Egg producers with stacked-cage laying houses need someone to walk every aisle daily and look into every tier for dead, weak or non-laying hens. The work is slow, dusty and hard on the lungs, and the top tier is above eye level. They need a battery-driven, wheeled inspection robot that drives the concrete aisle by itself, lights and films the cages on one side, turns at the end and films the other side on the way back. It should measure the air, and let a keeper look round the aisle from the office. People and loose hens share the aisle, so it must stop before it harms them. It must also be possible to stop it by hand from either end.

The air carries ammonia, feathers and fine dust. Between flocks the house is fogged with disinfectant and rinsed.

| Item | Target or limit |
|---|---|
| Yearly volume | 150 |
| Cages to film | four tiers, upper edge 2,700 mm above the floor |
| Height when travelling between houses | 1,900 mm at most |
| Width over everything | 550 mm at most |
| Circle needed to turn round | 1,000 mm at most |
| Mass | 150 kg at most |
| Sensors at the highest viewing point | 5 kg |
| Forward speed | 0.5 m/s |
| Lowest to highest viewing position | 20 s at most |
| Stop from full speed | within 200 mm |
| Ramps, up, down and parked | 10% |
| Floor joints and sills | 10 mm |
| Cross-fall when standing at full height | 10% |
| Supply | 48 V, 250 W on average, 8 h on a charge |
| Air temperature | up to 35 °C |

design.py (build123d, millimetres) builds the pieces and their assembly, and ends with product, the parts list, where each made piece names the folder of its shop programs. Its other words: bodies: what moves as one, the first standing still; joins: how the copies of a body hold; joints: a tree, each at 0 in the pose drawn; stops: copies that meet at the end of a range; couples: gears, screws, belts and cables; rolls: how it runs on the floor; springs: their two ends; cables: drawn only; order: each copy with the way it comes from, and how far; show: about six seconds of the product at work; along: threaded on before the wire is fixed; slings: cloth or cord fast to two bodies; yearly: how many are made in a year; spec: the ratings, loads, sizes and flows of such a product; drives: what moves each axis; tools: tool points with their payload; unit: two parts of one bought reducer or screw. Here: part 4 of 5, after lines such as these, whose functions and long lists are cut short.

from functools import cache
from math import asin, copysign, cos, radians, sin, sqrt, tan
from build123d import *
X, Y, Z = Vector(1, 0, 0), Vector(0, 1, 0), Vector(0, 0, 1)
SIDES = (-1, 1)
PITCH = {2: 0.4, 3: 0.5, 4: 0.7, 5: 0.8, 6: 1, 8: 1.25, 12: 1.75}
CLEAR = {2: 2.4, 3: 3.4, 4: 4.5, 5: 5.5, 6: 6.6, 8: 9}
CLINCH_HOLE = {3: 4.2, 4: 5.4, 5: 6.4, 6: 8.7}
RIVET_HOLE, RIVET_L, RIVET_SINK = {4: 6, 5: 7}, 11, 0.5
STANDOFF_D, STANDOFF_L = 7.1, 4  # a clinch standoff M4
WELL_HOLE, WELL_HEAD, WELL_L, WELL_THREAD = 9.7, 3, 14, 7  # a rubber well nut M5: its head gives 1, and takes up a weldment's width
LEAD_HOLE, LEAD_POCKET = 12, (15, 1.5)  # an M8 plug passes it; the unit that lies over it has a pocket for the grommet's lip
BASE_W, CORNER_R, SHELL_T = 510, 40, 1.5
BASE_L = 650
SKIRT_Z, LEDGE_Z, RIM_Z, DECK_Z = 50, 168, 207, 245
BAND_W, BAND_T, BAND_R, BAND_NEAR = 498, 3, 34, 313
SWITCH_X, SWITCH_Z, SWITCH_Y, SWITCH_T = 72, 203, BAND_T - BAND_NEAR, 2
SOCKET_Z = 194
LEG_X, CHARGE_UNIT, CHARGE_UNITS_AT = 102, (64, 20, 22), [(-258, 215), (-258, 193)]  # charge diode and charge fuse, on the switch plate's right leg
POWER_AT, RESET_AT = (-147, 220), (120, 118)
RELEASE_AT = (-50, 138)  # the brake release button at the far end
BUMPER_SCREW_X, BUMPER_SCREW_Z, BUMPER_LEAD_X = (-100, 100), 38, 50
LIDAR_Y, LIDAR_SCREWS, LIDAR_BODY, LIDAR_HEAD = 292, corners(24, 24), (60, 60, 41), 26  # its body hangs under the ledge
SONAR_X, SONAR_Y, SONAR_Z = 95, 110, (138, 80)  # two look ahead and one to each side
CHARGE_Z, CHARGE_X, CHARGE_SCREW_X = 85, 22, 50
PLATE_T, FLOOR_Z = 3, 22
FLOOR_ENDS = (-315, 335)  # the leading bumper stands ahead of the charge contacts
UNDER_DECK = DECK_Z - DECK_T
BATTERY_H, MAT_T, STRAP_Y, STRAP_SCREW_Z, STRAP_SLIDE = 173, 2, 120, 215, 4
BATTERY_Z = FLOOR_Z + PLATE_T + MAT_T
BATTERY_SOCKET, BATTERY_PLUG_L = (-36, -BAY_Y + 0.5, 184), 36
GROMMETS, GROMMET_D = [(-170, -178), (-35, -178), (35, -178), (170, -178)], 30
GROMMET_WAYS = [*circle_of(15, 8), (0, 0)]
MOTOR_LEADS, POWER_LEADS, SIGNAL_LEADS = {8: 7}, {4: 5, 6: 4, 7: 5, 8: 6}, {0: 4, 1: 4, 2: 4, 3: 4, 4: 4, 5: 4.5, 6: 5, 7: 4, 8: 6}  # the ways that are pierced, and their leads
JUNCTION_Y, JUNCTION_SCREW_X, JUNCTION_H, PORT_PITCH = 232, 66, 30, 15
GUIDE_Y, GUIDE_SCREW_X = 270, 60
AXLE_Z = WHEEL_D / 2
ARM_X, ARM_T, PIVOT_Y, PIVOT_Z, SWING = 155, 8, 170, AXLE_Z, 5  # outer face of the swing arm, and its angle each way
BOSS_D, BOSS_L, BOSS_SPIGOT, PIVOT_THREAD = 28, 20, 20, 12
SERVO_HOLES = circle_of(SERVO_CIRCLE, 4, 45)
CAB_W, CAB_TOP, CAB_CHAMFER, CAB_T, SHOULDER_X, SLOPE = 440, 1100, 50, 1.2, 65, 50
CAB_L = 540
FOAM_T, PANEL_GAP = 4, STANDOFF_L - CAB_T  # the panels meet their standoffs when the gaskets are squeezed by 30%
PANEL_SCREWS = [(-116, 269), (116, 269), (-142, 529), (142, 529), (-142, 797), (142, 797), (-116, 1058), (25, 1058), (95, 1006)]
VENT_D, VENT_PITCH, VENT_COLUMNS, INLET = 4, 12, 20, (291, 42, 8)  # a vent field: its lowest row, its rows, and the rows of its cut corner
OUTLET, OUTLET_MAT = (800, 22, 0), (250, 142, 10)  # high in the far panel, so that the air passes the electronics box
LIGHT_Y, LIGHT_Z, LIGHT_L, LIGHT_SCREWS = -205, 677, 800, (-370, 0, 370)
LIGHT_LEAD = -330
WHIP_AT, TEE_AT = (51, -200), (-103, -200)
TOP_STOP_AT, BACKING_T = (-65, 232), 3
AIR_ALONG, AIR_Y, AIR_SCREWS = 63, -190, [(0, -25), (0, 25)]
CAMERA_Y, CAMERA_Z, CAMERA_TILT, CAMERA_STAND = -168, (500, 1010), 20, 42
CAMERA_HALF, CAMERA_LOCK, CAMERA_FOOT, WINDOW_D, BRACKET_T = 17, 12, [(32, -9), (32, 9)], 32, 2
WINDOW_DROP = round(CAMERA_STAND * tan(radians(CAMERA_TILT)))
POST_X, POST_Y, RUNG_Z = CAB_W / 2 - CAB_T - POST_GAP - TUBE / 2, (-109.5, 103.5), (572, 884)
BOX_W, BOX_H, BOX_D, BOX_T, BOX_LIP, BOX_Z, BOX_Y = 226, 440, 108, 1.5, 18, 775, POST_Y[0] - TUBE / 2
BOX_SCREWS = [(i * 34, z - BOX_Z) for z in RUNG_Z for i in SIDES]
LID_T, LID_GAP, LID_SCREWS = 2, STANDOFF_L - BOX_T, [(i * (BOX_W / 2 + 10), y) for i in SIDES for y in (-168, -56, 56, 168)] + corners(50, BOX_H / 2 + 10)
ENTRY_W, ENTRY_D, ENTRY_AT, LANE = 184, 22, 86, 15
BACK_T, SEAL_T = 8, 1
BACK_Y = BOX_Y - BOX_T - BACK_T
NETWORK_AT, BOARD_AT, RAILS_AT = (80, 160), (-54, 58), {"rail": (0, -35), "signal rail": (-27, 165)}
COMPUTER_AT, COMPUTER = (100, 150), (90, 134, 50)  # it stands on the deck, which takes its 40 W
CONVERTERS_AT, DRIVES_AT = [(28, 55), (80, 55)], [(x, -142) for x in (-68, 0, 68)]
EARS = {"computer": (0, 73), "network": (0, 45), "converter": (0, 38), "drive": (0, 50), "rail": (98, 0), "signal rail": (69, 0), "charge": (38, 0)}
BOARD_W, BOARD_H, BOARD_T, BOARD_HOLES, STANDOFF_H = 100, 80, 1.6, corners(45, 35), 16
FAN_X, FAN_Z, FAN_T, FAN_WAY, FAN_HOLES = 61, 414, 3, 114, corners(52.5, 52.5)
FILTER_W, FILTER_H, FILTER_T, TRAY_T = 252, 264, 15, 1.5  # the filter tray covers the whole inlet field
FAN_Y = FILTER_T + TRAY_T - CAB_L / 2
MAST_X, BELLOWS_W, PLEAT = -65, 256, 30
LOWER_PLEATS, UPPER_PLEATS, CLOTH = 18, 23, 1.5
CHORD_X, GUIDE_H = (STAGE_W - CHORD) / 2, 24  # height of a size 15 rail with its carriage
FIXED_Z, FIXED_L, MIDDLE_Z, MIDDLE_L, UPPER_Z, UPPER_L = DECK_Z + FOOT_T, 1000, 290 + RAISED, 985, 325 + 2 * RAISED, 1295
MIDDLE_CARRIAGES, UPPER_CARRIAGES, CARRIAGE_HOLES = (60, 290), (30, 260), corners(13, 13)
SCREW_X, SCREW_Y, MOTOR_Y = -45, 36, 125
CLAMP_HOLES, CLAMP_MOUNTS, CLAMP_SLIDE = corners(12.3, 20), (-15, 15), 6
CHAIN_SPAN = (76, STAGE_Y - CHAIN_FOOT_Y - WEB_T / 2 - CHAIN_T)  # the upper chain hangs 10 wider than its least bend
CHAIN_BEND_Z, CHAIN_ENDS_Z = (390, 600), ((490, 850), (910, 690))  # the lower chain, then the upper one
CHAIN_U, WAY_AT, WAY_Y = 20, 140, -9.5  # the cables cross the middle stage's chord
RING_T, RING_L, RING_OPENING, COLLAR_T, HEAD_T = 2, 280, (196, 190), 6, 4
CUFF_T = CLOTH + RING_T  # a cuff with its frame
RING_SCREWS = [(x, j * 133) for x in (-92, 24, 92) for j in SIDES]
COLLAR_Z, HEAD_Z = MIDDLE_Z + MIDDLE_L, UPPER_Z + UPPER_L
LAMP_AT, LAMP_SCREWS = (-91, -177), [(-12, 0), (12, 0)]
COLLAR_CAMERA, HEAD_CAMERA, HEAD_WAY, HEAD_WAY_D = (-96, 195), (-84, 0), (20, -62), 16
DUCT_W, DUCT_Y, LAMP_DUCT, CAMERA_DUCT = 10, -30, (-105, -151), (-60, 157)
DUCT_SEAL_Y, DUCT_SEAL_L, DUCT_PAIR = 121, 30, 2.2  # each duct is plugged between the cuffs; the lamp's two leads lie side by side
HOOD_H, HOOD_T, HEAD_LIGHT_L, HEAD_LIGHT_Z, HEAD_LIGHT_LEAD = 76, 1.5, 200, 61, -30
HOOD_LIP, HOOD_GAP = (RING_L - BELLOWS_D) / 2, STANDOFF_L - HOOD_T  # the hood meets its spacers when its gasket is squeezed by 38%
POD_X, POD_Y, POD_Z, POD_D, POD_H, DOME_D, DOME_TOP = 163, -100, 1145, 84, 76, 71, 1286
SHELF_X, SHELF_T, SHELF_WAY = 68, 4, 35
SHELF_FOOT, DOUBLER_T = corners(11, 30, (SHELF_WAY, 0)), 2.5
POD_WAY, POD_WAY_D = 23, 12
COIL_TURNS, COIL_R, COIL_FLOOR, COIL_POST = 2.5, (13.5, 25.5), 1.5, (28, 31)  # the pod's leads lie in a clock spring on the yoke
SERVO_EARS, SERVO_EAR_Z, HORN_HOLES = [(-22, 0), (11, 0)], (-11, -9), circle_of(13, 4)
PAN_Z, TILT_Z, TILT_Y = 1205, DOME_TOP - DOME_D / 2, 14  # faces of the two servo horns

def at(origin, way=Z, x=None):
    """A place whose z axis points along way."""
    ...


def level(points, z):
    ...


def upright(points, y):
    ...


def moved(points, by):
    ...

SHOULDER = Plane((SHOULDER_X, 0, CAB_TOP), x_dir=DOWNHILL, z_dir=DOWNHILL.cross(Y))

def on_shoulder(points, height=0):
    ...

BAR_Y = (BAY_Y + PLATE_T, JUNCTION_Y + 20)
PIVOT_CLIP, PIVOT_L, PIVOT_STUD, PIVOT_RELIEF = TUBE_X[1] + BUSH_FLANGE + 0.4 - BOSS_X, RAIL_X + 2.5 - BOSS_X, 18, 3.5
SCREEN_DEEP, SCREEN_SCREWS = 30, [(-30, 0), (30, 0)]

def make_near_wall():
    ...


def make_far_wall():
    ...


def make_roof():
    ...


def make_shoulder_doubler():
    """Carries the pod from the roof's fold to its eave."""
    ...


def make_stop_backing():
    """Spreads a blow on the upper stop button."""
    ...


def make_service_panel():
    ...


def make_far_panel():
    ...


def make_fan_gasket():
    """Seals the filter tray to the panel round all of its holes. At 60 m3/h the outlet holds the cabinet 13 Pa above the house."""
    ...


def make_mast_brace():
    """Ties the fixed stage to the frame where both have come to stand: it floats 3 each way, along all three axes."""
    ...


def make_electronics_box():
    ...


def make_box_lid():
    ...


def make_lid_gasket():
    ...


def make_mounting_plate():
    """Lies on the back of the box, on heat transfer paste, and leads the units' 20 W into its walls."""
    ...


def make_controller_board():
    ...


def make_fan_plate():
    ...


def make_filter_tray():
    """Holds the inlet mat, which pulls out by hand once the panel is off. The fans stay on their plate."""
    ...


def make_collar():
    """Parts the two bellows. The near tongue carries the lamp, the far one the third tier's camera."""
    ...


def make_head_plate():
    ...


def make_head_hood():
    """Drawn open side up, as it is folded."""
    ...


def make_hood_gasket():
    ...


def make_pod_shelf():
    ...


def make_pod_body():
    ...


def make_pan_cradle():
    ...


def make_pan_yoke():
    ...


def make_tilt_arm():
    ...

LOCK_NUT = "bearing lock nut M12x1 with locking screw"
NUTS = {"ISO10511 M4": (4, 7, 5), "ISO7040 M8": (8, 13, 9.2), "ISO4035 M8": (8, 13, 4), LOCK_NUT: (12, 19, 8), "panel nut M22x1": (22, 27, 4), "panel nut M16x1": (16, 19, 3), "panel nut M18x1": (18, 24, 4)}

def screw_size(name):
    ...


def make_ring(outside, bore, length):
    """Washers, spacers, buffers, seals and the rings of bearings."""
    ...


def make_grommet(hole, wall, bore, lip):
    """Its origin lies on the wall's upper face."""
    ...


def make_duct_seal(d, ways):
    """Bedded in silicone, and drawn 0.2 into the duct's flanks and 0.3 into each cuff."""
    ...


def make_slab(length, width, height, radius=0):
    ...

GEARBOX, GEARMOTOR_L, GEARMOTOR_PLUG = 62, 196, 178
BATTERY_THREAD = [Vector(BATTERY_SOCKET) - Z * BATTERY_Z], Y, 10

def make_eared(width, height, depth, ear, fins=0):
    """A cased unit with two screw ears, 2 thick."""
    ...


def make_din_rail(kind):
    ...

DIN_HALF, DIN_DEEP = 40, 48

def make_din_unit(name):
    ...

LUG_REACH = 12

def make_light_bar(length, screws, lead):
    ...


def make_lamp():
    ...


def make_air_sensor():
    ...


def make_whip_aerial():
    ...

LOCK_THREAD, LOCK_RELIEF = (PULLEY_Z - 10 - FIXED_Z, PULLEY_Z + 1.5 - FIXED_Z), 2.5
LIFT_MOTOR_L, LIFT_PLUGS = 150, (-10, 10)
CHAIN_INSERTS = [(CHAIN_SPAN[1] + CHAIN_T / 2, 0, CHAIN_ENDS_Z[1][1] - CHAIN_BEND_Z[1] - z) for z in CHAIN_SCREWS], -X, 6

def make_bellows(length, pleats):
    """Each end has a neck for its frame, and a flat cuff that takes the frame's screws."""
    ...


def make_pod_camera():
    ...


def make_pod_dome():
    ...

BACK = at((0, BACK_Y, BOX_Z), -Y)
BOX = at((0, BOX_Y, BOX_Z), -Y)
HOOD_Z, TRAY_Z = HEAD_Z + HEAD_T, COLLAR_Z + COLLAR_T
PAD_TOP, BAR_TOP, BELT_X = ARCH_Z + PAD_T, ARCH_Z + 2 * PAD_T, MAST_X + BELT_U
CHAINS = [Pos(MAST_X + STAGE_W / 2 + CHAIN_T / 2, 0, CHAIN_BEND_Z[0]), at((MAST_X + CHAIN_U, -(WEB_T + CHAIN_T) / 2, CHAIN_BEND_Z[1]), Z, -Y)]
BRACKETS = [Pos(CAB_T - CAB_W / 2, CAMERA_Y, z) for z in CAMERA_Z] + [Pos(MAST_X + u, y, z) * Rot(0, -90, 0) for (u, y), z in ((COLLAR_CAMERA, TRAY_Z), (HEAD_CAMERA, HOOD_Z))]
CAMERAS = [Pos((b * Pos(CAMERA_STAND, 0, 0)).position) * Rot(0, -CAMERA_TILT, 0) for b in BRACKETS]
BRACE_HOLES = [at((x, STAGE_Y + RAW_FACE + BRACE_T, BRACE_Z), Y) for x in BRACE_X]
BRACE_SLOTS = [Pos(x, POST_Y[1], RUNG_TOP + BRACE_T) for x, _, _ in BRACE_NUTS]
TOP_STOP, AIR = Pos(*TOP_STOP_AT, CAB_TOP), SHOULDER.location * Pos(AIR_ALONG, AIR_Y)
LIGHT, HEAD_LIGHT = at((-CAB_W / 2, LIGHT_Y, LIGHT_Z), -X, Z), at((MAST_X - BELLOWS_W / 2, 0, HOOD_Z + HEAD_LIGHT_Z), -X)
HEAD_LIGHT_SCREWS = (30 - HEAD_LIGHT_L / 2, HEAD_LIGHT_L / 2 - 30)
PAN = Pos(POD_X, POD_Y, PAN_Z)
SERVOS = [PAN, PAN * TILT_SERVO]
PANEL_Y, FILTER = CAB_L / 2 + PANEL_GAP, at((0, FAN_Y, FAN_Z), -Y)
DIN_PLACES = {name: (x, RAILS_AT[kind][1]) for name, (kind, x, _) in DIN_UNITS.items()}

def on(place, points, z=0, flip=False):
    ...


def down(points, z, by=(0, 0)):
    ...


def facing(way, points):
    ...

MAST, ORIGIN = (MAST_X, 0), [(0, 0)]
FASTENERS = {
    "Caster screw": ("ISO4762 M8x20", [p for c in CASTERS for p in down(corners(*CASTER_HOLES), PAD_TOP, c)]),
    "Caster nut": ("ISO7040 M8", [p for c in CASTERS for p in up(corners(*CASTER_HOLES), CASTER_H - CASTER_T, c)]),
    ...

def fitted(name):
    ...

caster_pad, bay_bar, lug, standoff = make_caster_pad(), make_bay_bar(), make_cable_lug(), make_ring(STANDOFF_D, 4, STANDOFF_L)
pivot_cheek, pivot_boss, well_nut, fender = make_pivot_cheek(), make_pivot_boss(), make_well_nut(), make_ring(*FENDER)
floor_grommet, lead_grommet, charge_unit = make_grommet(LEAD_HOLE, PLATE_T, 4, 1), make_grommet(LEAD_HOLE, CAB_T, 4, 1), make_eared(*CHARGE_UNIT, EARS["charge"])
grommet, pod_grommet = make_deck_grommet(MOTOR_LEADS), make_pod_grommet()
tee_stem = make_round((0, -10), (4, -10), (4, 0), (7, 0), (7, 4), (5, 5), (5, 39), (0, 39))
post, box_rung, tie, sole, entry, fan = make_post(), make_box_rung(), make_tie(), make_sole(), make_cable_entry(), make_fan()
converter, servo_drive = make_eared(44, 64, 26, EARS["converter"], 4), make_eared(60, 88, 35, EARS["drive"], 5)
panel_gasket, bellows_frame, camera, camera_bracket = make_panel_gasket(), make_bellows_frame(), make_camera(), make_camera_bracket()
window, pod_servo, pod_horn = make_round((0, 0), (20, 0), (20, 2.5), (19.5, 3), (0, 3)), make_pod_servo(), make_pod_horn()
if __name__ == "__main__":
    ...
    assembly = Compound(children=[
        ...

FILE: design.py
        Pos(*MAST) * make_mast_brace(),  # Mast brace-1
        *[place * fender for place in BRACE_HOLES + BRACE_SLOTS],  # Brace washer
        *[Pos(i * POST_X, sum(POST_Y) / 2, RUNG_Z[1]) * tie for i in SIDES],  # Tie
        Location() * make_fan_plate(),  # Fan plate-1
        *[at((i * FAN_X, FAN_Y + FAN_T, FAN_Z), Y) * fan for i in SIDES],  # Fan
        FILTER * make_filter_tray(),  # Filter tray-1
        FILTER * Pos(0, 0, TRAY_T) * make_slab(FILTER_W - 2 * TRAY_T, FILTER_H - 2 * TRAY_T, FILTER_T, 3),  # Inlet mat-1
        at((0, PANEL_Y, OUTLET[0] + (OUTLET[1] - 1) * VENT_PITCH / 4), -Y) * make_slab(*OUTLET_MAT, 3),  # Outlet mat-1
        at((0, -(CAB_L + PANEL_GAP) / 2, FAN_Z), -Y) * make_fan_gasket(),  # Fan gasket-1
        BOX * make_electronics_box(),  # Electronics box-1
        *[at((0, BOX_Y - ENTRY_AT, BOX_Z + j * BOX_H / 2), j * Z) * entry for j in SIDES],  # Cable entry
        *[place * make_ring(10, 5.3, SEAL_T) for place in on(BACK, BOX_SCREWS)],  # Seal washer
        BACK * make_mounting_plate(),  # Mounting plate-1
        *[place * make_ring(CLINCH_HOLE[3], 3, STANDOFF_H) for place in on(BACK, moved(BOARD_HOLES, BOARD_AT), -BACK_T)],  # Standoff
        BACK * Pos(*BOARD_AT, STANDOFF_H - BACK_T) * make_controller_board(),  # Controller board-1
        Pos(*COMPUTER_AT, DECK_Z) * make_eared(*COMPUTER, EARS["computer"], 7),  # Vision computer-1
        BACK * Pos(*NETWORK_AT) * make_eared(44, 78, 40, EARS["network"]),  # Network switch-1
        BACK * Pos(*CONVERTERS_AT[0]) * converter,  # Converter 24 V-1
        BACK * Pos(*CONVERTERS_AT[1]) * converter,  # Converter 12 V-1
        *[BACK * Pos(*p) * servo_drive for p in DRIVES_AT],  # Servo drive
        BACK * Pos(*RAILS_AT["rail"]) * make_din_rail("rail"),  # DIN rail-1
        BACK * Pos(*RAILS_AT["signal rail"]) * make_din_rail("signal rail"),  # Signal rail-1
        BACK * Pos(*DIN_PLACES["Fuse holder"]) * make_din_unit("Fuse holder"),  # Fuse holder-1
        BACK * Pos(*DIN_PLACES["Contactor"]) * make_din_unit("Contactor"),  # Contactor-1
        BACK * Pos(*DIN_PLACES["Speed monitor"]) * make_din_unit("Speed monitor"),  # Speed monitor-1
        BACK * Pos(*DIN_PLACES["Power relay"]) * make_din_unit("Power relay"),  # Power relay-1
        BACK * Pos(*DIN_PLACES["Return block"]) * make_din_unit("Return block"),  # Return block-1
        BACK * Pos(*DIN_PLACES["Control fuse"]) * make_din_unit("Control fuse"),  # Control fuse-1
        BACK * Pos(*DIN_PLACES["Safety relay"]) * make_din_unit("Safety relay"),  # Safety relay-1
        BACK * Pos(*DIN_PLACES["Terminal block"]) * make_din_unit("Terminal block"),  # Terminal block-1
        *[place * standoff for place in on(BOX, LID_SCREWS, BOX_D - BOX_T)],  # Lid standoff
        BOX * Pos(0, 0, BOX_D + LID_GAP / 2) * make_lid_gasket(),  # Lid gasket-1
        BOX * Pos(0, 0, BOX_D + LID_GAP) * make_box_lid(),  # Box lid-1
        Location() * make_near_wall(),  # Near wall-1
        Location() * make_far_wall(),  # Far wall-1
        Location() * make_roof(),  # Roof-1
        SHOULDER.location * Pos(0, POD_Y, -CAB_T - DOUBLER_T) * make_shoulder_doubler(),  # Shoulder doubler-1
        TOP_STOP * Pos(0, 0, -CAB_T - BACKING_T) * make_stop_backing(),  # Stop backing-1
        *[at((0, j * (CAB_L + PANEL_GAP) / 2, 0), -Y) * panel_gasket for j in SIDES],  # Panel gasket
        at((0, -PANEL_Y, 0), -Y) * make_service_panel(),  # Service panel-1
        at((0, PANEL_Y + CAB_T, 0), -Y) * make_far_panel(),  # Far panel-1
        *[place * standoff for j in SIDES for place in facing(j * Y, upright(PANEL_SCREWS, j * (CAB_L / 2 - CAB_T)))],  # Panel standoff
        LIGHT * make_light_bar(LIGHT_L, LIGHT_SCREWS, LIGHT_LEAD),  # Light bar-1
        *[place * lead_grommet for place in (LIGHT * Pos(LIGHT_LEAD, 0), AIR)],  # Lead grommet
        *[place * camera_bracket for place in BRACKETS],  # Camera bracket
        *[place * camera for place in CAMERAS],  # Camera
        *[at(p, -X) * window for p in [*((-CAB_W / 2, CAMERA_Y, z - WINDOW_DROP) for z in CAMERA_Z), (MAST_X - BELLOWS_W / 2, 0, HOOD_Z + CAMERA_STAND - WINDOW_DROP)]],  # Camera window
        Pos(*WHIP_AT, CAB_TOP) * make_whip_aerial(),  # Whip aerial-1
        Pos(*TEE_AT, CAB_TOP) * tee_stem,  # Dipole stem-1
        Pos(*TEE_AT, CAB_TOP + 39) * make_slab(60, 10, 9, 4),  # Dipole bar-1
        AIR * make_air_sensor(),  # Air sensor-1
        Pos(0, POD_Y, 0) * make_pod_shelf(),  # Pod shelf-1
        *[place * pod_grommet for place in (Pos(POD_X + POD_WAY, POD_Y, POD_Z), SHOULDER.location * Pos(SHELF_WAY, POD_Y, SHELF_T))],  # Pod grommet
        Pos(POD_X, POD_Y, POD_Z) * make_pod_body(),  # Pod body-1
        Pos(POD_X, POD_Y, POD_Z) * make_pan_cradle(),  # Pan cradle-1
        *[place * pod_servo for place in SERVOS],  # Pod servo
        *[place * pod_horn for place in SERVOS],  # Pod servo horn
        PAN * make_pan_yoke(),  # Pan yoke-1
        Pos(POD_X, POD_Y, TILT_Z) * make_tilt_arm(),  # Tilt arm-1
        Pos(POD_X, POD_Y, TILT_Z) * make_pod_camera(),  # Pod camera-1
        Pos(POD_X, POD_Y, TILT_Z) * make_pod_dome(),  # Pod window dome-1
        *[Pos(*MAST, z) * bellows_frame for z in (CAB_TOP + CLOTH, COLLAR_Z - CUFF_T, TRAY_Z + CLOTH, HEAD_Z - CUFF_T)],  # Bellows frame
        Pos(*MAST, CAB_TOP) * make_bellows(COLLAR_Z - CAB_TOP, LOWER_PLEATS),  # Lower bellows-1
        Pos(*MAST, TRAY_Z) * make_bellows(HEAD_Z - TRAY_Z, UPPER_PLEATS),  # Upper bellows-1
        Pos(*MAST, COLLAR_Z) * make_collar(),  # Collar-1
        Pos(MAST_X + LAMP_DUCT[0], -DUCT_SEAL_Y, COLLAR_Z + COLLAR_T / 2) * make_duct_seal(3, (-DUCT_PAIR, DUCT_PAIR)),  # Lamp duct seal-1
        Pos(MAST_X + CAMERA_DUCT[0], DUCT_SEAL_Y, COLLAR_Z + COLLAR_T / 2) * make_duct_seal(4.5, (0,)),  # Camera duct seal-1
        Pos(MAST_X + LAMP_AT[0], LAMP_AT[1], TRAY_Z) * make_lamp(),  # Mast lamp-1
        Pos(*MAST, HEAD_Z) * make_head_plate(),  # Head plate-1
        Pos(MAST_X + HEAD_WAY[0], HEAD_WAY[1], HOOD_Z) * make_grommet(HEAD_WAY_D, HEAD_T, 8, 1),  # Head grommet-1
        at((*MAST, HOOD_Z + HOOD_H), -Z) * make_head_hood(),  # Head hood-1
        Pos(*MAST, HOOD_Z + HOOD_GAP / 2) * make_hood_gasket(),  # Hood gasket-1
        *[place * make_ring(STANDOFF_D, CLEAR[4], STANDOFF_L) for place in down(RING_SCREWS, HOOD_Z, MAST)],  # Hood spacer
        HEAD_LIGHT * make_light_bar(HEAD_LIGHT_L, HEAD_LIGHT_SCREWS, HEAD_LIGHT_LEAD),  # Head light-1
        HEAD_LIGHT * Pos(HEAD_LIGHT_LEAD, 0) * make_grommet(LEAD_HOLE, HOOD_T, 3, 1),  # Hood grommet-1
        *fitted("Caster screw"),  # Caster screw
        *fitted("Caster nut"),  # Caster nut
        *fitted("Bar screw"),  # Bar screw
        *fitted("Strap nut"),  # Strap nut
        *fitted("Bumper nut"),  # Bumper nut
        *fitted("Guide nut"),  # Guide nut
        *fitted("Leg nut"),  # Leg nut
        *fitted("Leg screw"),  # Leg screw
        *fitted("Housing screw"),  # Housing screw
        *fitted("Wheel screw"),  # Wheel screw
        *fitted("Rod screw"),  # Rod screw
        *fitted("Strap screw"),  # Strap screw
        *fitted("Deck nut"),  # Deck nut
        *fitted("Deck screw"),  # Deck screw
        *fitted("Bumper screw"),  # Bumper screw
        *fitted("Junction screw"),  # Junction screw
        *fitted("Skirt screw"),  # Skirt screw
        *fitted("Rim screw"),  # Rim screw
        *fitted("Screen screw"),  # Screen screw
        *fitted("Lidar screw"),  # Lidar screw
        *fitted("Charge block screw"),  # Charge block screw
        *fitted("Contact nut"),  # Contact nut
        *fitted("Panel nut"),  # Panel nut
        *fitted("Button nut"),  # Button nut
        *fitted("Sonar nut"),  # Sonar nut
        *fitted("Rail screw"),  # Rail screw
        *fitted("Carriage screw"),  # Carriage screw
        *fitted("Stop screw"),  # Stop screw
        *fitted("Cap screw"),  # Cap screw
        *fitted("Lead nut screw"),  # Lead nut screw
        *fitted("Screw lock nut"),  # Screw lock nut
        *fitted("Motor plate screw"),  # Motor plate screw
        *fitted("Motor screw"),  # Motor screw
        *fitted("Pulley screw"),  # Pulley screw
        *fitted("Stage screw"),  # Stage screw
        *fitted("Web screw"),  # Web screw
        *fitted("Clamp screw"),  # Clamp screw
        *fitted("Chain screw"),  # Chain screw
        *fitted("Chain bolt"),  # Chain bolt
        *fitted("Foot screw"),  # Foot screw
        *fitted("Sole screw"),  # Sole screw
        *fitted("Brace screw"),  # Brace screw
        *fitted("Hanger screw"),  # Hanger screw
        *fitted("Fan plate screw"),  # Fan plate screw
        *fitted("Fan screw"),  # Fan screw
        *fitted("Tray nut"),  # Tray nut
        *fitted("Tray screw"),  # Tray screw
        *fitted("Computer screw"),  # Computer screw
        *fitted("Box screw"),  # Box screw
        *fitted("Unit screw"),  # Unit screw
        *fitted("Board screw"),  # Board screw
        *fitted("Lid screw"),  # Lid screw
        *fitted("Roof nut"),  # Roof nut
        *fitted("Panel screw"),  # Panel screw
        *fitted("Wall screw"),  # Wall screw
        *fitted("Light screw"),  # Light screw
        *fitted("Camera screw"),  # Camera screw
        *fitted("Bracket screw"),  # Bracket screw
        *fitted("Bracket nut"),  # Bracket nut
        *fitted("Aerial nut"),  # Aerial nut
        *fitted("Air sensor screw"),  # Air sensor screw
        *fitted("Shelf screw"),  # Shelf screw
        *fitted("Pod screw"),  # Pod screw
        *fitted("Cradle screw"),  # Cradle screw
        *fitted("Servo screw"),  # Servo screw
        *fitted("Horn screw"),  # Horn screw
        *fitted("Roof screw"),  # Roof screw
        *fitted("Frame screw"),  # Frame screw
        *fitted("Frame nut"),  # Frame nut
        *fitted("Port screw"),  # Port screw
        *fitted("Lamp screw"),  # Lamp screw
    ])


# ======== The product
STAINLESS, STEEL, ALU, SHEET_ALU, PROFILE = "stainless steel 304", "mild steel S235", "aluminium 6061-T6", "aluminium 5052-H32", "aluminium 6063-T6"
BRUSHED, BLACK, ANODISED, CYAN = "stainless steel", "black paint", "aluminium", "#19f0dc plastic"
MADE = {
    (STEEL, BLACK): ["Floor plate", "Side panel", "Bulkhead", "Side rail", "Caster pad", "Pivot cheek", "Pivot boss", "Swing arm", "Spring seat", "Pivot tube"],
    (STEEL, "zinc steel"): ["Motor plate", "Bay bar"],
    (STAINLESS, BRUSHED): ["Near skirt", "Far skirt", "Near ledge", "Far ledge", "Near rim", "Far rim", "Switch plate", "Screen clamp", "Battery strap", "Near wall", "Far wall", "Roof",
                           "Service panel", "Far panel", "Camera bracket", "Post", "Box rung", "Mast rung", "Tie", "Sole", "Bearing cap", "Pod shelf", "Shoulder doubler", "Stop backing",
                           "Mast brace"],
    ("stainless steel 303", BRUSHED): ["Pivot pin", "Spring rod", "Pulley spacer", "Idler spacer"],
    ("alloy steel 42CrMo4", "zinc steel"): ["Idler pin"],
    ("steel C45", "zinc steel"): ["Axle"],
    ("spring steel", BLACK): ["Wheel spring"],
    (ALU, ANODISED): ["Deck", "Bearing housing", "Wheel hub", "Mast foot", "Nut block", "Screw support", "Belt clamp", "Stop block", "Idler", "Mounting plate"],
    (PROFILE, ANODISED): ["Fixed stage", "Middle stage", "Upper stage"],
    (SHEET_ALU, ANODISED): ["Fan plate", "Filter tray", "Chain hanger"],
    (SHEET_ALU, "light grey paint"): ["Electronics box", "Box lid"],
    (SHEET_ALU, BLACK): ["Bellows frame", "Collar", "Head plate", "Head hood"],
    ("acrylic", CYAN): ["Near light band", "Far light band"],
    ("acetal (POM)", "black plastic"): ["Spring guide", "Charge block"],
    (ALU, "white paint"): ["Pod body"],
    ("brass C360", "nickel"): ["Charge contact"],
    ("PA12", "black plastic"): ["Pan cradle", "Pan yoke", "Tilt arm"],
    ("PET", "white plastic"): ["Battery mat"],
    ("rubber NR", "black rubber"): ["Stop pad"],
    ("foam", "black rubber"): ["Panel gasket", "Lid gasket", "Fan gasket", "Hood gasket"],
    ("FR4", "green plastic"): ["Controller board"],
}


def thread(male, d, pitch, points, way, depth):
    return [{"male": male, "d": d, "pitch": pitch, "from": list(p), "to": list(Vector(p) + way * depth)} for p in points]


def taps(size, points, way, depth):
    return thread(False, size, PITCH[size], points, way, depth)


def stud(d, pitch, length, z=0):
    return thread(True, d, pitch, [(0, 0, z)], -Z, length)


CUT_THREADS = {"Pivot pin": {"threads": stud(PIVOT_THREAD, PITCH[PIVOT_THREAD], PIVOT_STUD - PIVOT_RELIEF, -PIVOT_RELIEF)},
               "Pivot boss": {"threads": taps(PIVOT_THREAD, [(0, 0, BOSS_L)], -Z, BOSS_L + PLATE_T)}}


def bought(name, finish, grams=None, material=None, threads=None, **more):
    words = {"bought": name, "finish": finish, "grams": grams, "material": material, "threads": threads, **more}
    return {k: v for k, v in words.items() if v}


# The wheel brakes give 8 N m at each wheel: they stop the robot at 1.5 m/s2, hold it on 15%, and slip under a push of 250 N.
WHEEL_DRIVE = "brushless servo gearmotor 48 V 200 W 0.64 N m 3000 rpm, right-angle planetary gearbox 40:1 with 21 N m at its output, power-off brake 0.2 N m, 2500-line encoder, IP65"
LIFT_DRIVE = "brushless servo motor 48 V 400 W 1.27 N m 3000 rpm, absolute encoder, power-off brake 1.3 N m, IP65"
CASTER = "swivel castor 75 x 52, polyurethane tread, sealed races, 80 kg"
LEAD_SCREW = "trapezoidal lead screw Tr 18 x 4, stainless, with machined ends and a greased bronze flange nut"
GUIDE = "profile rail guide EG15, size 15, with wipers"
POD_SERVO = "bus servo 6 V 0.44 N m with magnetic encoder, 360 degrees"
THRUST = "angular contact ball bearing 7001-2RS, 12 x 28 x 8, sealed on both sides and greased for life, one of a matched pair"
DISPLAY = "touch screen 3.5 inch 24 V 2 W IP65, CAN"
ISOLATOR = "battery isolator switch 60 V 100 A"

DIPOLE = "dipole aerial 2.4 GHz"
DARK, RUBBER, RED, WHITE = "black plastic", "black rubber", "#b0281e plastic", "white plastic"
BOUGHT = {
    "Battery": bought("lithium iron phosphate battery 48 V 45 Ah in an IP65 case, with protection board on CAN, 60 A fuse, thermistors and a sealed socket", "#2b4d8c plastic", 21000,
                      threads=thread(False, 22, 1, *BATTERY_THREAD)),
    "Battery plug": bought("screw-locked battery plug 60 V 60 A with two signal contacts, IP67", DARK, 45, threads=stud(22, 1, 9)),
    "Grommet": bought("slit rubber grommet 30 x 10, bore 7", RUBBER, material="rubber EPDM"),
    **{name: bought(f"split rubber multi-cable grommet 30 x 10, {len(leads)} ways", RUBBER, material="rubber EPDM") for name, leads in (("Power grommet", POWER_LEADS), ("Signal grommet", SIGNAL_LEADS))},
    **{name: bought(f"slit rubber grommet 12 x {wall}, bore {bore}", RUBBER, material="rubber EPDM")
       for name, wall, bore in (("Floor grommet", PLATE_T, 4), ("Lead grommet", CAB_T, 4), ("Hood grommet", HOOD_T, 3))},
    **{name: bought(f"slit rubber cable seal 10 x 6 x 30, {ways}", RUBBER, material="rubber EPDM") for name, ways in (("Lamp duct seal", "two bores of 3"), ("Camera duct seal", "bore 4.5"))},
    "Cabinet seal": bought("closed-cell EPDM sponge seal, L section 5 x 12, self-adhesive, joined to a ring", "#8b8d8c rubber", material="foam"),
    "Axle cap": bought("rubber sealing plug 14, flange 24", RUBBER, material="rubber EPDM"),
    "Cap seal": bought("shaft seal 16 x 24 x 3", RUBBER, material="rubber NBR"),
    **{name: bought("large washer 5.3 x 20 x 1.5, captive on its screw", BRUSHED, material=STAINLESS) for name in ("Skirt washer", "Brace washer")},
    "Wall washer": bought("bonded seal washer 5.3 x 20 x 1.5, captive on its screw", BRUSHED, material=STAINLESS),
    "Hood spacer": bought("self-clinching spacer 4.5 x 4, unthreaded", BRUSHED, material="stainless steel 420"),
    "Pod grommet": bought("slit rubber grommet 12 x 4, two bores of 3 and 2", RUBBER, material="rubber EPDM"),
    "Caster plate": bought(CASTER, "zinc steel", 350, "steel"),
    "Caster fork": bought(CASTER, "zinc steel", 380, "steel"),
    "Caster wheel": bought(CASTER, "#a8665a plastic", 260, "TPU"),
    "Pivot bush": bought("flanged sintered bronze bush 16 x 20 x 22", "bronze", material="sintered bronze"),
    "Pivot clip": bought("DIN6799 12", BRUSHED),
    "Wheel gearmotor": bought(WHEEL_DRIVE, BLACK, 2950, "aluminium", taps(5, level(SERVO_HOLES, 0), -Z, 14)),
    "Wheel gearmotor shaft": bought(WHEEL_DRIVE, "steel", material="steel"),
    "Wheel bearing inner": bought("BEARING 6005", "steel"),
    "Wheel bearing outer": bought("BEARING 6005", "steel"),
    "Housing circlip": bought("circlip DIN 472 47 x 1.75", "blackened steel", material="spring steel", flexible=True),
    "Axle circlip": bought("circlip DIN 471 25 x 1.2", "blackened steel", material="spring steel", flexible=True),
    "Lip seal": bought("shaft seal 30 x 47 x 7", RUBBER, material="rubber NBR"),
    "Tyre": bought("polyurethane tyre for bonding, 150 x 40 x 130", "#55423c plastic", material="TPU"),
    "Arm buffer": bought("rubber buffer ring 26 x 11.6 x 12", RUBBER, material="rubber NR"),
    "Rod washer": bought("large washer ISO 7093 8", BRUSHED, material=STAINLESS),
    "Bumper edge": bought("safety contact edge 24 V with break contacts, 240 long and 35 deep with 20 of travel, on an aluminium carrier", RUBBER, 230, "aluminium"),
    "Far bumper": bought("safety bumper 24 V with break contacts, 500 long and 60 deep with 45 of travel, on an aluminium carrier", RUBBER, 625, "aluminium"),
    "Junction box": bought("CANopen input and output box 24 V, six M8 ports and a trunk plug, IP67", "dark grey plastic", 170),
    "Guide sensor": bought("magnetic guide sensor 24 V, CAN", DARK, 90),
    "LED strip": bought("cyan LED strip 24 V 8 W, silicone sleeved", CYAN, 70),
    "Screen": bought(DISPLAY, "#1f2f6b plastic", 200, threads=taps(4, level(SCREEN_SCREWS, -SCREEN_DEEP), Z, 8)),
    "Screen glass": bought(DISPLAY, "#cfeaff plastic", 12),
    "Stop button": bought("emergency stop button 22 mm, two break contacts, 24 V 3 A", RED, 45, threads=stud(22, 1, 12)),
    "Isolator": bought(ISOLATOR, DARK, 140, threads=stud(22, 1, 12, 10)),
    "Isolator knob": bought(ISOLATOR, RED, 12),
    "Charge socket": bought("charging socket 58 V 20 A with flap, and two pilot contacts that its plug opens", "#a9aaa5 plastic", 50, threads=stud(22, 1, 22)),
    "Power button": bought("lit push button 16 mm, two make contacts 60 V 1 A", WHITE, 15, threads=stud(16, 1, 14)),
    "Reset button": bought("push button 16 mm 24 V", "light grey plastic", 15, threads=stud(16, 1, 14)),
    "Brake release button": bought("push button 16 mm 24 V", "light grey plastic", 15, threads=stud(16, 1, 14)),
    "Ultrasonic sensor": bought("ultrasonic sensor M18 24 V, 0.1 to 1 m", DARK, 35, threads=stud(18, 1, 28)),
    "Lidar": bought("safety lidar 2D 24 V 4 W IP67, 60 x 60 x 86, with two self-testing zone outputs, and Ethernet for navigation", DARK, 250, threads=taps(4, level(LIDAR_SCREWS, 0), -Z, 8)),
    "Foot dowel": bought("ISO2338 6x16", BRUSHED),
    "Stage dowel": bought("ISO2338 4x16", BRUSHED),
    "Cable lug": bought("angled cable lug M8, 4 mm2", "nickel", material="copper"),
    "Thrust shim": bought("shim ring DIN 988 20 x 28 x 0.5", "steel", material="steel"),
    "Thrust bearing inner": bought(THRUST, "steel", 7, "steel"),
    "Thrust bearing outer": bought(THRUST, "steel", 15, "steel"),
    "Lead screw": bought(LEAD_SCREW, BRUSHED, 1300, "stainless steel 303", stud(12, 1, LOCK_THREAD[1] - LOCK_THREAD[0], LOCK_THREAD[1])),
    "Lead nut": bought(LEAD_SCREW, "bronze", 250, "phosphor bronze"),
    "Pulley key": bought("parallel key DIN 6885 4 x 4 x 14", "steel", material="steel C45"),
    "Screw pulley": bought("timing pulley HTD 5M, 36 teeth, bore 12 with keyway", ANODISED, material=ALU),
    "Motor pulley": bought("timing pulley HTD 5M, 18 teeth, flanged, bore 14 with keyway", ANODISED, material=ALU),
    "Pulley washer": bought("shaft end washer 5.3 x 20 x 1.5", BRUSHED, material=STAINLESS),
    "Drive belt": bought("toothed belt HTD 315-5M, 15 wide", RUBBER, material="rubber CR"),
    "Lift motor": bought(LIFT_DRIVE, BLACK, 1600, "aluminium"),
    "Lift motor shaft": bought(LIFT_DRIVE, "steel", material="steel", threads=taps(5, [(0, 0, -29.8)], Z, 13)),
    "Top buffer": bought("rubber buffer ring 34 x 20 x 10", RUBBER, material="rubber NR"),
    "Foot buffer": bought("rubber buffer 25 x 25 with M6 stud", RUBBER, 22, threads=stud(6, 1, 10)),
    "Support bearing inner": bought("BEARING 6000", "steel"),
    "Support bearing outer": bought("BEARING 6000", "steel"),
    "Idler bearing inner": bought("BEARING 6000", "steel"),
    "Idler bearing outer": bought("BEARING 6000", "steel"),
    "Idler clip": bought("DIN6799 8", BRUSHED),
    "Limit switch": bought("inductive limit switch M8 24 V NPN, 3 mm on all metals, with lock nut", "nickel", 12, threads=stud(8, 1, 8)),
    "Rail": bought(GUIDE, "steel", 1170, "steel"),
    "Carriage": bought(GUIDE, "steel", 150, "steel", taps(4, upright(CARRIAGE_HOLES, -GUIDE_H), Y, 7.5)),
    "Stage belt": bought("toothed belt AT5, 16 wide, polyurethane with steel cords", WHITE, material="TPU"),
    "Clamp plate": bought("toothed belt clamp plate AT5 16", ANODISED, material=ALU, threads=taps(4, level(CLAMP_HOLES, 0), Z, 6)),
    "Lower drag chain": bought("drag chain 10 x 20, R38", DARK, material="PA6", flexible=True),
    "Upper drag chain": bought("drag chain 10 x 20, R28, with M4 inserts in one end link", DARK, material="PA6", threads=taps(4, *CHAIN_INSERTS), flexible=True),
    **{name: bought(f"blind rivet nut M{size}, small countersunk head", BRUSHED, material=STAINLESS, threads=taps(size, [(0, 0, 0)], -Z, RIVET_L)) for name, size in (("Box nut", 5), ("Brace nut", 5), ("Hanger nut", 4))},
    **{name: bought("rubber well nut M5 with brass insert, head 19 x 3", RUBBER, material="rubber EPDM", threads=taps(5, [(0, 0, -WELL_L)], Z, WELL_THREAD)) for name in ("Skirt nut", "Post nut")},
    "Cable sleeve": bought("slit rubber cable sleeve 15 x 42 with lips, bore 12", RUBBER, material="rubber EPDM"),
    "Head grommet": bought("slit rubber grommet 16 x 4, bore 8", RUBBER, material="rubber EPDM"),
    "Fan": bought("fan 120 x 25, 24 V 3 W, IP55", DARK, 160, "PBT-GF30"),
    "Inlet mat": bought("washable filter mat G3, 249 x 261 x 15", "dark grey plastic", material="foam"),
    "Outlet mat": bought("washable filter mat G2, 250 x 142 x 10", "dark grey plastic", material="foam"),
    "Cable entry": bought("split cable entry frame for leads with plugs, 24 slit grommets, IP65", "grey plastic", material="TPE"),
    "Seal washer": bought("bonded seal washer 10 x 5.3 x 1", BRUSHED, material=STAINLESS),
    **{name: bought("STANDOFF M4x4", BRUSHED, material="stainless steel 420") for name in ("Lid standoff", "Panel standoff")},
    "Standoff": bought("STANDOFF M3x16", BRUSHED),
    "Vision computer": bought("sealed fanless vision computer 12 V 40 W, IP65, cooled through its base, with Wi-Fi, two network ports, USB and CAN", "dark grey paint", 900, "aluminium"),
    "Network switch": bought("PoE network switch 12 V with a booster to 48 V, IEEE 802.3af, 6 ports", "dark grey paint", 220),
    "Converter 24 V": bought("DC converter 48 V to 24 V 120 W", ANODISED, 160, "aluminium"),
    "Converter 12 V": bought("DC converter 48 V to 12 V 100 W", ANODISED, 160, "aluminium"),
    "Servo drive": bought("servo driver 48 V 12 A, 36 A peak, CANopen, with brake output, quick stop and release inputs and safe torque off", "dark grey paint", 260, "aluminium"),
    **{name: bought("DIN rail EN 60715 35 x 7.5", "zinc steel", material="steel DC01") for name in ("DIN rail", "Signal rail")},
    "Fuse holder": bought("fuse holder with fuse 40 A 80 V", WHITE, 65),
    "Control fuse": bought("fuse terminal with fuse 10 A 80 V", "grey plastic", 20),
    "Contactor": bought("contactor 60 V 63 A, coil 24 V with suppressor", "light grey plastic", 260),
    "Safety relay": bought("safety relay 24 V in a modular housing 36 wide and 62 deep, two channels, manual reset, outputs at once and after 0.5 s", "yellow plastic", 150),
    "Speed monitor": bought("safe speed monitor 24 V for two encoders, 45 wide, with a two-channel guard input that it mutes under a set speed", "yellow plastic", 220),
    "Power relay": bought("solid-state relay 60 V 20 A with soft start, a start input for a button and a hold input 24 V", "light grey plastic", 90),
    "Charge fuse": bought("sealed fuse holder IP67 with fuse 25 A 80 V", DARK, 45),
    "Charge diode": bought("potted twin ideal diode module IP67, 80 V, 2 x 25 A, common cathode", ANODISED, 60),
    "Return block": bought("distribution block 80 A, one pole, 11 ways of 1.5 to 16 mm2", "#2f5fb0 plastic", 110),
    "Terminal block": bought("16 double-level terminals 2.5 mm2, 5.2 wide, with end plate", "grey plastic", 170),
    "Light bar": bought("LED light bar 800, 24 V 14 W, IP67", WHITE, 380, "aluminium", threads=taps(4, [(x, 0, 0) for x in LIGHT_SCREWS], Z, 9)),
    "Head light": bought("LED light bar 200, 24 V 4 W, IP67", WHITE, 100, "aluminium", threads=taps(4, [(x, 0, 0) for x in HEAD_LIGHT_SCREWS], Z, 9)),
    "Mast lamp": bought("sealed LED globe lamp 24 V 6 W", WHITE, 110, threads=taps(4, level(LAMP_SCREWS, 0), Z, 7)),
    "Camera": bought("sealed network camera 2 MP, PoE 48 V 3 W", BLACK, 110, "aluminium", taps(4, [(x, CAMERA_HALF, 0) for x in (0, CAMERA_LOCK)], -Y, 8)),
    "Camera window": bought("glass disc 40 x 3", "clear", material="glass"),
    "Whip aerial": bought("Wi-Fi whip aerial with knuckle", "grey plastic", 22, threads=stud(8, 1.25, 10)),
    "Dipole stem": bought(DIPOLE, "#8c4a55 plastic", 14, threads=stud(8, 1.25, 10)),
    "Dipole bar": bought(DIPOLE, "grey plastic", 8),
    "Air sensor": bought("air sensor 24 V for temperature, humidity, ammonia and carbon dioxide, with microphone, CAN", "#c9c3bb plastic", 190, threads=taps(4, level(AIR_SCREWS, 0), Z, 9)),
    "Pod servo": bought(POD_SERVO, DARK, 19),
    "Pod servo horn": bought(POD_SERVO, ANODISED, 2, threads=taps(2, level(HORN_HOLES, 0), -Z, 3)),
    "Pod camera": bought("USB camera module 14 x 14, 5 V 1 W", DARK, 5),
    "Pod window dome": bought("smoked acrylic dome 71", "#16181c plastic", material="acrylic"),
    "Lower bellows": bought("pleated bellows 256 x 250 with flat cuffs, coated polyester cloth, 175 to 825 long", "#26282b rubber", 350, "fabric", flexible=True),
    "Upper bellows": bought("pleated bellows 256 x 250 with flat cuffs, coated polyester cloth, 339 to 989 long", "#26282b rubber", 470, "fabric", flexible=True),
    # Clinch nuts are hardened, or they would not bite into 304.
    **{name: bought(kind, BRUSHED, material="stainless steel 420" if kind.startswith("CLINCH") else STAINLESS,
                    threads=(kind.startswith("panel") or kind == LOCK_NUT) and thread(False, NUTS[kind][0], 1, [(0, 0, 0)], Z, NUTS[kind][2])) for name, (kind, _) in FASTENERS.items()},
}


def some(name, *numbers):
    return [f"{name}-{n}" for n in numbers]


def run(name, first, last):
    return some(name, *range(first, last + 1))


def one(*names):
    return [f"{name}-1" for name in names]


def nth(n, *names):
    return [f"{name}-{n}" for name in names]


def put(copies, way=None, travel=0, **more):
    copies = [copies] if isinstance(copies, str) else copies
    return {"put": copies, **({"from": list(way), "travel": travel} if way else {}), **more}


def fasten(name, first=1, last=None):
    """The steps that drive these fasteners, one for each direction."""
    kind, places = FASTENERS[name]
    travel, ways = 30 if kind in NUTS else 4 if kind.startswith("CLINCH") else screw_size(kind)[1] + 2, {}
    for n in range(first, (last or len(places)) + 1):
        way = tuple(round(v, 4) for v in Plane(places[n - 1]).z_dir)
        ways.setdefault(way, []).append(f"{name}-{n}")
    return [put(copies, way, travel) for way, copies in ways.items()]


def group(name, steps, way, travel):
    return [{"group": name, "steps": steps}, put("@" + name, way, travel)]


def joined(how, base, copies):
    return [[copy, base, how] for copy in copies]


def hinge(name, parent, child, point, axis, limits=None, **more):
    return {"name": name, "type": "hinge", "on": parent, "moves": child, "at": list(point), "axis": list(axis), **({"range": limits} if limits else {}), **more}


# ---- Cables
def cable(d, *route, finish=RUBBER):
    """A cable along corner points, rounded at three diameters and a little more. A body's name holds for the points after it."""
    body, points = "frame", []
    for item in route:
        if isinstance(item, str):
            body = item
        else:
            points.append((body, Vector(item)))
    legs = [b[1] - a[1] for a, b in zip(points, points[1:])]
    ways = [leg.normalized() for leg in legs]
    wants = [0, *(3.2 * d * tan(radians(a.get_angle(b)) / 2) for a, b in zip(ways, ways[1:])), 0]
    share = [min(1, 0.98 * leg.length / max(a + b, 0.01)) for leg, a, b in zip(legs, wants, wants[1:])]
    through = [(*points[0], ways[0])]
    for k, (body, p) in enumerate(points[1:-1], 1):
        back = wants[k] * min(share[k - 1], share[k])
        through += [(body, p - ways[k - 1] * back, ways[k - 1]), (body, p + ways[k] * back, ways[k])] if back > 0.3 else [(body, p, ways[k])]
    through.append((*points[-1], ways[-1]))
    return {"d": d, "finish": finish, "through": [[body, [round(v, 2) for v in p], [round(v, 3) for v in way]] for body, p, way in through]}


ROW = (BOX_Y - ENTRY_AT + 5, BOX_Y - ENTRY_AT - 5)
BOX_FOOT, BOX_HEAD, DIN_Z = BOX_Z - BOX_H / 2, BOX_Z + BOX_H / 2, BOX_Z + RAILS_AT["rail"][1]
DRIVE_FACE, DRIVE_Z, BOARD_FACE = BACK_Y - 35, BOX_Z + DRIVES_AT[0][1], BACK_Y - STANDOFF_H + BACK_T - BOARD_T - 7
# The board's plugs, from its centre.
PLUGS = {"supply": (-42, 16), "relay": (-42, -14), "light": (-32, -32), "band": (-19, -32), "left fan": (-6, -32), "right fan": (7, -32), "low limit": (20, -32),
         "high limit": (33, -32), "can": (43, -6), "pod": (43, 16)}


def lane(n, row, z):
    return ((n - 5.5) * LANE, ROW[row], z)


def from_below(n, row):
    return [lane(n, row, BOX_FOOT - 60), lane(n, row, BOX_FOOT + 25)]


def to_drive(n):
    x = lane(n, 0, 0)[0]
    return [lane(n, 0, BOX_FOOT - 60), lane(n, 0, DRIVE_Z - 36), (x, DRIVE_FACE, DRIVE_Z - 36)]


def to_din(n, row, name, dx=0):
    """Up a lane, and into a unit on the power rail from below."""
    x = DIN_PLACES[name][0] + dx
    return [*from_below(n, row), lane(n, row, DIN_Z - 125), (x, BACK_Y - 43, DIN_Z - 65), (x, BACK_Y - 43, DIN_Z - DIN_HALF)]


def to_face(n, row, point):
    """Up a lane, then into the front of a unit."""
    x, _, z = point
    return [*from_below(n, row), lane(n, row, z - 45), (x, ROW[row], z), point]


def plug(name):
    return (BOARD_AT[0] + PLUGS[name][0], BOARD_FACE, BOX_Z + BOARD_AT[1] + PLUGS[name][1])


def from_above(n, row, point, start=BOX_HEAD + 30):
    return [lane(n, row, start), lane(n, row, point[2]), (lane(n, row, 0)[0], point[1], point[2])]


def jumper(d, a, b, finish=RUBBER):
    """From the front of one unit in the box to the front of another."""
    return cable(d, a, (a[0], BACK_Y - 76, a[2]), (b[0], BACK_Y - 76, b[2]), b, finish=finish)


def din(name, dx=0, top=False):
    x, z = DIN_PLACES[name]
    return (x + dx, BACK_Y - DIN_DEEP, BOX_Z + z + (31 if top else -31))


def converter_terminal(n, dx, top=False):
    return (CONVERTERS_AT[n][0] + dx, BACK_Y - 26, BOX_Z + CONVERTERS_AT[n][1] + (26 if top else -26))


def computer_port(n):
    """Down beside the computer and into its right side."""
    x, y = COMPUTER_AT[0] + COMPUTER[0] / 2, COMPUTER_AT[1] + (n - 2) * PORT_PITCH
    return [(x + 23, y, DECK_Z + COMPUTER[2] / 2), (x, y, DECK_Z + COMPUTER[2] / 2)]


def past_mast(n, y):
    """From y, under the roof and down the shoulder's side to the computer."""
    x, port = 62 + 5 * n, computer_port(n)
    return [(x, y, UNDER_ROOF), (x, port[0][1], UNDER_ROOF), (*port[0][:2], 925), *port]


def network_port(dx, dz):
    return (NETWORK_AT[0] + dx, BACK_Y - 40, BOX_Z + NETWORK_AT[1] + dz)


def junction_port(n, end):
    return [(n * PORT_PITCH, end * JUNCTION_Y, OVER_JUNCTION), (n * PORT_PITCH, end * JUNCTION_Y, BAR_TOP + JUNCTION_H)]


def behind(x, y, z):
    """Out of the back of something in either end of the base."""
    return [(x, y, z), (x, y - copysign(18, y), z)]


def service_loop(k, end, side, top=None):
    """The kth loop that hangs behind a shell, from one side to the other. It lets the shell be drawn off 340 and unplugged."""
    x, y = side * LOOP_X, end * (BAR_Y[1] + 3.5 + 5 * k)
    return [*([(x, y, top)] if top else []), (x, y, LOOP_Z[0]), (-x, y, LOOP_Z[0]), (-x, y, LOOP_Z[1])]


def through_deck(side, n, end=0):
    """From an end of the base over the battery, and up through the nth place of a middle grommet."""
    x, y = moved(GROMMET_WAYS, GROMMETS[1 if side < 0 else 2])[n]
    lead_in = {-1: [(side * 55, -245, OVER_BATTERY)], 0: [], 1: [(x, 222, OVER_JUNCTION), (x, 222, OVER_BATTERY)]}[end]
    return [*lead_in, (x, y, OVER_BATTERY), (x, y, 330)]


def charge_terminal(n, along, out=16):
    """Out of the front of the charge diode or the charge fuse."""
    y, z = CHARGE_UNITS_AT[n]
    return [(LEG_X + CHARGE_UNIT[2] + reach, y + along, z) for reach in (0, out)]


def lidar_lead(k, side):
    foot = LEDGE_Z - SHELL_T - LIDAR_BODY[2]
    return [(side * 8, LIDAR_Y, foot), (side * 8, LIDAR_Y, foot - 16), *service_loop(k, 1, side, foot - 16)]


def power_lead(k, dz):
    x, z = POWER_AT
    return [(x, -297, z + dz), (x, -262, z + dz), (-120, -262, LOOP_Z[1] + dz), *service_loop(k, -1, -1, LOOP_Z[1])]


def battery_pin(dx, dz, out):
    x, y, z = BATTERY_SOCKET
    return [(x + dx, y + reach, z + dz) for reach in (BATTERY_THREAD[2], -BATTERY_PLUG_L - out)]


def camera_plug(n, out=0):
    return (CAMERAS[n] * Pos(6, -CAMERA_HALF - 4 - out, 0)).position


def into_mast(n, y, shift, x):
    """From lane n over the box, through the lower drag chain at y, and through the chord into the middle stage, up which it runs at x."""
    leg, r, top = CHAINS[0].position.X, CHAIN_SPAN[0] / 2, lane(n, 0, BOX_HEAD + 28)
    way = (WAY_Y + shift[0], MIDDLE_Z + WAY_AT + shift[1])
    bend = [(leg + r + r * cos(radians(a)), y, CHAIN_BEND_Z[0] - r * sin(radians(a))) for a in (0, 22, 45, 68, 90, 112, 135, 158, 180)]
    return [top, (top[0], y, top[2]), (leg + 2 * r, y, 930), *bend[:5], "middle stage", *bend[5:], (leg, y, CHAIN_ENDS_Z[0][0] + 3), (leg + 12, *way), (x, *way), (x, way[0], way[1] + 60)]


def camera_cable(k):
    return [*from_above(9 + k, 0, network_port(0, 28))[:0:-1], *into_mast(9 + k, (k - 0.5) * 13, (0, (k - 0.5) * 4.8), -25 - 5 * k)]


def upper_chain(shift):
    x, y, r = MAST_X + CHAIN_U + shift, CHAINS[1].position.Y, CHAIN_SPAN[1] / 2
    bend = [(x, y - r + r * cos(radians(a)), CHAIN_BEND_Z[1] - r * sin(radians(a))) for a in range(0, 181, 30)]
    return [(x, y, CHAIN_ENDS_Z[1][0] + 35), *bend[:4], "upper stage", *bend[4:], (x, y - 2 * r, CHAIN_ENDS_Z[1][1] + 30)]


def lamp_duct(x, side):
    """From inside the mast through the collar to the lamp, on one side of the duct."""
    u, y, across, duct = MAST_X + LAMP_DUCT[0] + side * DUCT_PAIR, LAMP_DUCT[1], DUCT_Y - side * DUCT_PAIR, COLLAR_Z + COLLAR_T / 2
    return [(x, WAY_Y, COLLAR_Z - 70), (x, across, COLLAR_Z - 30), (x, across, duct), (u, across, duct), (u, y + 7, duct), (u + 2, y - 10, TRAY_Z + 8)]


def shoulder_way(along, y, *heights):
    return [on_shoulder([(along, y)], h)[0] for h in heights]


def pod_way(y):
    """Down through the shelf, along its underside and into the shoulder."""
    x = POD_X + POD_WAY
    return [(x, y, PAN_Z - 36), (x, y, POD_Z - 14), (125, y, POD_Z - 9), (78, y, POD_Z - 7), (78, y, 1110), (99, y, 1101), *shoulder_way(SHELF_WAY, y, 15, -25)]


def clock_spring(z):
    """Outward on the yoke's disc, z above the horn, past the post and down. The pan winds it between 2 and 3 turns."""
    steps, (inner, outer), rim = round(8 * COIL_TURNS), COIL_R, sum(COIL_POST) / 2
    polar = [(inner + (outer - inner) * k / steps, 45 * k - 90) for k in range(steps + 1)] + [(rim, 115), (rim, 145)]
    points = [(POD_X + r * cos(radians(a)), POD_Y + r * sin(radians(a)), PAN_Z + z) for r, a in polar]
    return [points[0], "frame", *points[1:], (*points[-1][:2], PAN_Z - 24)]


OVER_BATTERY, OVER_JUNCTION, PLUS, MINUS = BATTERY_Z + BATTERY_H + 14, BAR_TOP + 44, "red rubber", "blue rubber"
LOOP_X, LOOP_Z, UNDER_LEG, UNDER_ROOF = 65, (42, 150), 174, 1045
# Rails:
#   48 V, 40 A, 6 mm2: battery with its own fuse, isolator, main fuse, contactor; from there 4 mm2 to each servo driver (wheels 5 A, 15 A peak; lift 10 A, 30 A peak).
#   48 V, 10 A, 1.5 mm2: from ahead of the contactor through the control fuse and the power relay to both converters.
#   58 V, 20 A, 4 mm2: the socket to one ideal diode and the dock contacts to the other; from both through the 25 A charge fuse to the isolator's battery side.
#     All of this lies in the base, so with the isolator off nothing in the cabinet is live, charger or not, and the battery still charges. Either inlet revives a battery
#     that has cut off, and both are dead from within. The battery's own switch breaks the current before the robot leaves the dock. All returns run through the return block.
#   24 V, 5 A: controller board; terminal block, and from it the safety relay, the drivers' logic and brakes, the air sensor and both junction boxes.
#     The board switches the light bar with both mast lamps (1 A), the light band, both fans and the power relay, and reads both limit switches.
#   12 V, 8 A: vision computer, and the PoE switch, whose booster feeds the four cameras (3 W each) with a steady 48 V.
#   5 V, 2 A from the board: the pod's servos. The pod's camera is on USB, and the lidar on the computer's second network port.
# CAN joins computer, board, drivers, air sensor and both junction boxes. These read the sonars and the power button, and pass the bus on to screen, guide sensor and battery.
# One contact of the power button starts the power relay; the board then holds it, and the computer starts as its supply comes. The other contact asks for a shut-down.
#   The computer sends the robot to its dock at 20% of the charge, and halts at 10%. Once it has halted the board lets the relay go, and nothing draws on the battery.
# Each wheel motor's power, brake and encoder share one hybrid cable to its driver; the lift motor has 4 x 1.5 mm2, and a second cable for encoder and brake.
# Both stop buttons, both bumpers, a plug in the charging socket and the speed monitor open the safety relay. The drivers at once ramp down at 1.5 m/s2; after 0.5 s the relay
#   drops the contactor and their torque, and the brakes close. The computer stays on. While the brake release button is held, the robot can be pushed freely.
# The speed monitor reads both wheels' encoders, and opens only if the lidar's zone is occupied while a wheel runs above 0.3 m/s. The computer slows to 0.25 m/s for
#   whatever comes within 1 m, so an end wall, the dock or a hen trips nothing.
# The cables are tied to frame and chassis every 150 and at both ends of each drag chain. Leads to sensors, lamps and cameras end in plugs of 10 across (M8),
#   which pass every way (12 at least) before its slit grommet goes in; ties and plugs are not drawn
CABLES = [
    # battery and charging
    cable(5, *behind(SWITCH_X - 10, SWITCH_Y + 40, SWITCH_Z + 8), *service_loop(2, -1, 1), *battery_pin(-4, 0, 22)[::-1], finish=PLUS),
    cable(5, *behind(SWITCH_X + 10, SWITCH_Y + 40, SWITCH_Z - 8), *service_loop(1, -1, 1), *through_deck(-1, 4, -1), *to_din(0, 1, "Fuse holder"), finish=PLUS),
    cable(5, *battery_pin(4, -3, 18), (*battery_pin(4, 0, 18)[1][:2], OVER_BATTERY), *through_deck(-1, 7), *to_din(9, 1, "Return block"), finish=MINUS),
    cable(3, *battery_pin(2, 5, 11), (-PORT_PITCH, -JUNCTION_Y - 21, OVER_JUNCTION), *junction_port(-1, -1), finish="purple rubber"),
    cable(4, *behind(-CHARGE_X, BASE_L / 2 - 16, CHARGE_Z + LUG_REACH), *service_loop(0, 1, -1, CHARGE_Z + LUG_REACH), (58, 222, OVER_JUNCTION), (58, 222, OVER_BATTERY),
          (58, -245, OVER_BATTERY), (-40, -266, LOOP_Z[1]), *service_loop(7, -1, 1, LOOP_Z[1])[::-1], (140, -272, LOOP_Z[1]), *charge_terminal(0, -14)[::-1], finish=PLUS),
    cable(4, *behind(CHARGE_X, BASE_L / 2 - 16, CHARGE_Z + LUG_REACH), *service_loop(1, 1, 1, CHARGE_Z + LUG_REACH), *through_deck(1, 1, 1), *to_din(7, 1, "Return block", -12), finish=MINUS),
    cable(4, *behind(-4, SWITCH_Y + 22, SOCKET_Z), (24, -258, UNDER_LEG), (140, -258, UNDER_LEG), *charge_terminal(0, 0)[::-1], finish=PLUS),
    cable(4, *behind(4, SWITCH_Y + 22, SOCKET_Z), *service_loop(4, -1, 1), *through_deck(-1, 6, -1), *to_din(9, 0, "Return block", -6), finish=MINUS),
    cable(4, *charge_terminal(0, 26), *charge_terminal(1, 10)[::-1], finish=PLUS),
    cable(4, *charge_terminal(1, -24, 26), (150, -244, UNDER_LEG), (SWITCH_X - 10, -244, UNDER_LEG), *behind(SWITCH_X - 10, SWITCH_Y + 40, SWITCH_Z + 8)[::-1], finish=PLUS),
    # motors; a wheel's cable has a loop for the 30 that its plug rises and falls
    *[cable(7, arm, (i * (ARM_X - 2), -GEARMOTOR_PLUG, AXLE_Z), (i * 200, -GEARMOTOR_PLUG, AXLE_Z), (i * 200, -110, AXLE_Z), "frame", (i * 195, -110, 150), (i * 170, -178, 175), (i * 170, -178, 330),
            *to_drive(n), finish="orange rubber") for i, arm, n in ((-1, "left arm", 1), (1, "right arm", 10))],
    *[cable(d, (SCREW_X + dx, MOTOR_Y, DECK_Z + LIFT_MOTOR_L + 6), (SCREW_X + dx, MOTOR_Y, z), (150, MOTOR_Y, z), (150, -160, z), lane(n, 0, z + 20), *to_drive(n)[1:], finish=colour)
      for dx, (d, z, n, colour) in zip(LIFT_PLUGS, ((8, 440, 6, "orange rubber"), (6, 428, 7, "green rubber")))],
    # base: the safety circuit. The reset button shares the near stop button's lead, and the socket's pilot contacts lie in series with that button.
    cable(5, *behind(-SWITCH_X, SWITCH_Y + 36, SWITCH_Z), *service_loop(5, -1, -1), *through_deck(1, 6, -1), *to_face(5, 1, din("Safety relay", 14))),
    cable(3, *behind(RESET_AT[0], -297, RESET_AT[1]), (RESET_AT[0], -279, OVER_JUNCTION), (-66, -256, OVER_JUNCTION), *behind(6 - SWITCH_X, SWITCH_Y + 36, SWITCH_Z - 5)[::-1]),
    cable(3, *behind(0, SWITCH_Y + 22, SOCKET_Z + 6), (-40, -256, SWITCH_Z + 5), *behind(6 - SWITCH_X, SWITCH_Y + 36, SWITCH_Z + 5)[::-1]),
    cable(4, (BUMPER_LEAD_X, FLOOR_ENDS[0] - LEAD_POCKET[1], BUMPER_SCREW_Z), (BUMPER_LEAD_X, -290, BUMPER_SCREW_Z), *through_deck(1, 7, -1), *to_face(0, 0, din("Safety relay", -14))),
    cable(4, (BUMPER_LEAD_X, FLOOR_ENDS[1] + LEAD_POCKET[1], BUMPER_SCREW_Z), (BUMPER_LEAD_X, 292, BUMPER_SCREW_Z), (BUMPER_LEAD_X, 290, LOOP_Z[1]), *through_deck(1, 2, 1), *to_face(1, 1, din("Safety relay", -7))),
    cable(4, *lidar_lead(5, -1), *through_deck(1, 3, 1), *to_face(3, 1, din("Speed monitor", -16))),
    cable(4, *behind(RELEASE_AT[0], 297, RELEASE_AT[1]), *service_loop(4, 1, -1), *through_deck(1, 4, 1), *to_face(4, 1, din("Terminal block", -15))),
    # base: controls, sensors and their trunks
    cable(4, *power_lead(6, 2.5), *junction_port(3, -1)),
    cable(4, *power_lead(3, -2.5), *through_deck(1, 0, -1), *to_face(6, 1, din("Power relay", -8))),
    cable(4, *behind(15, SCREEN_DEEP - BASE_L / 2, 133), *service_loop(0, -1, 1, 133), *junction_port(-2, -1)),
    cable(3, (-112, 12 - BAND_NEAR, UNDER_DECK - 3), (-112, -280, UNDER_DECK - 3), (-112, -250, 172), *junction_port(-3, -1)),
    cable(6, junction_port(0, -1)[1], (0, -JUNCTION_Y, OVER_BATTERY), *through_deck(-1, 8), *to_face(8, 1, din("Terminal block", 20))),
    cable(6, junction_port(3, 1)[1], (3 * PORT_PITCH, JUNCTION_Y, OVER_BATTERY), *through_deck(1, 8), *to_face(10, 1, din("Terminal block", 35))),
    cable(4.5, *lidar_lead(6, 1), (-48, 250, OVER_JUNCTION), *through_deck(1, 5, 1), (168, -140, 380), (*computer_port(5)[0][:2], 380), *computer_port(5), finish="grey rubber"),
    cable(4, (0, GUIDE_Y, FLOOR_Z - LEAD_POCKET[1]), (0, GUIDE_Y, 70), (0, 257, 100), (0, 257, OVER_JUNCTION), *junction_port(0, 1)),
    *[cable(4, *behind(i * SONAR_X, BASE_L / 2 - 28, SONAR_Z[0]), *service_loop(k, 1, i, SONAR_Z[0]), *junction_port(-i, 1)) for i, k in zip(SIDES, (2, 3))],
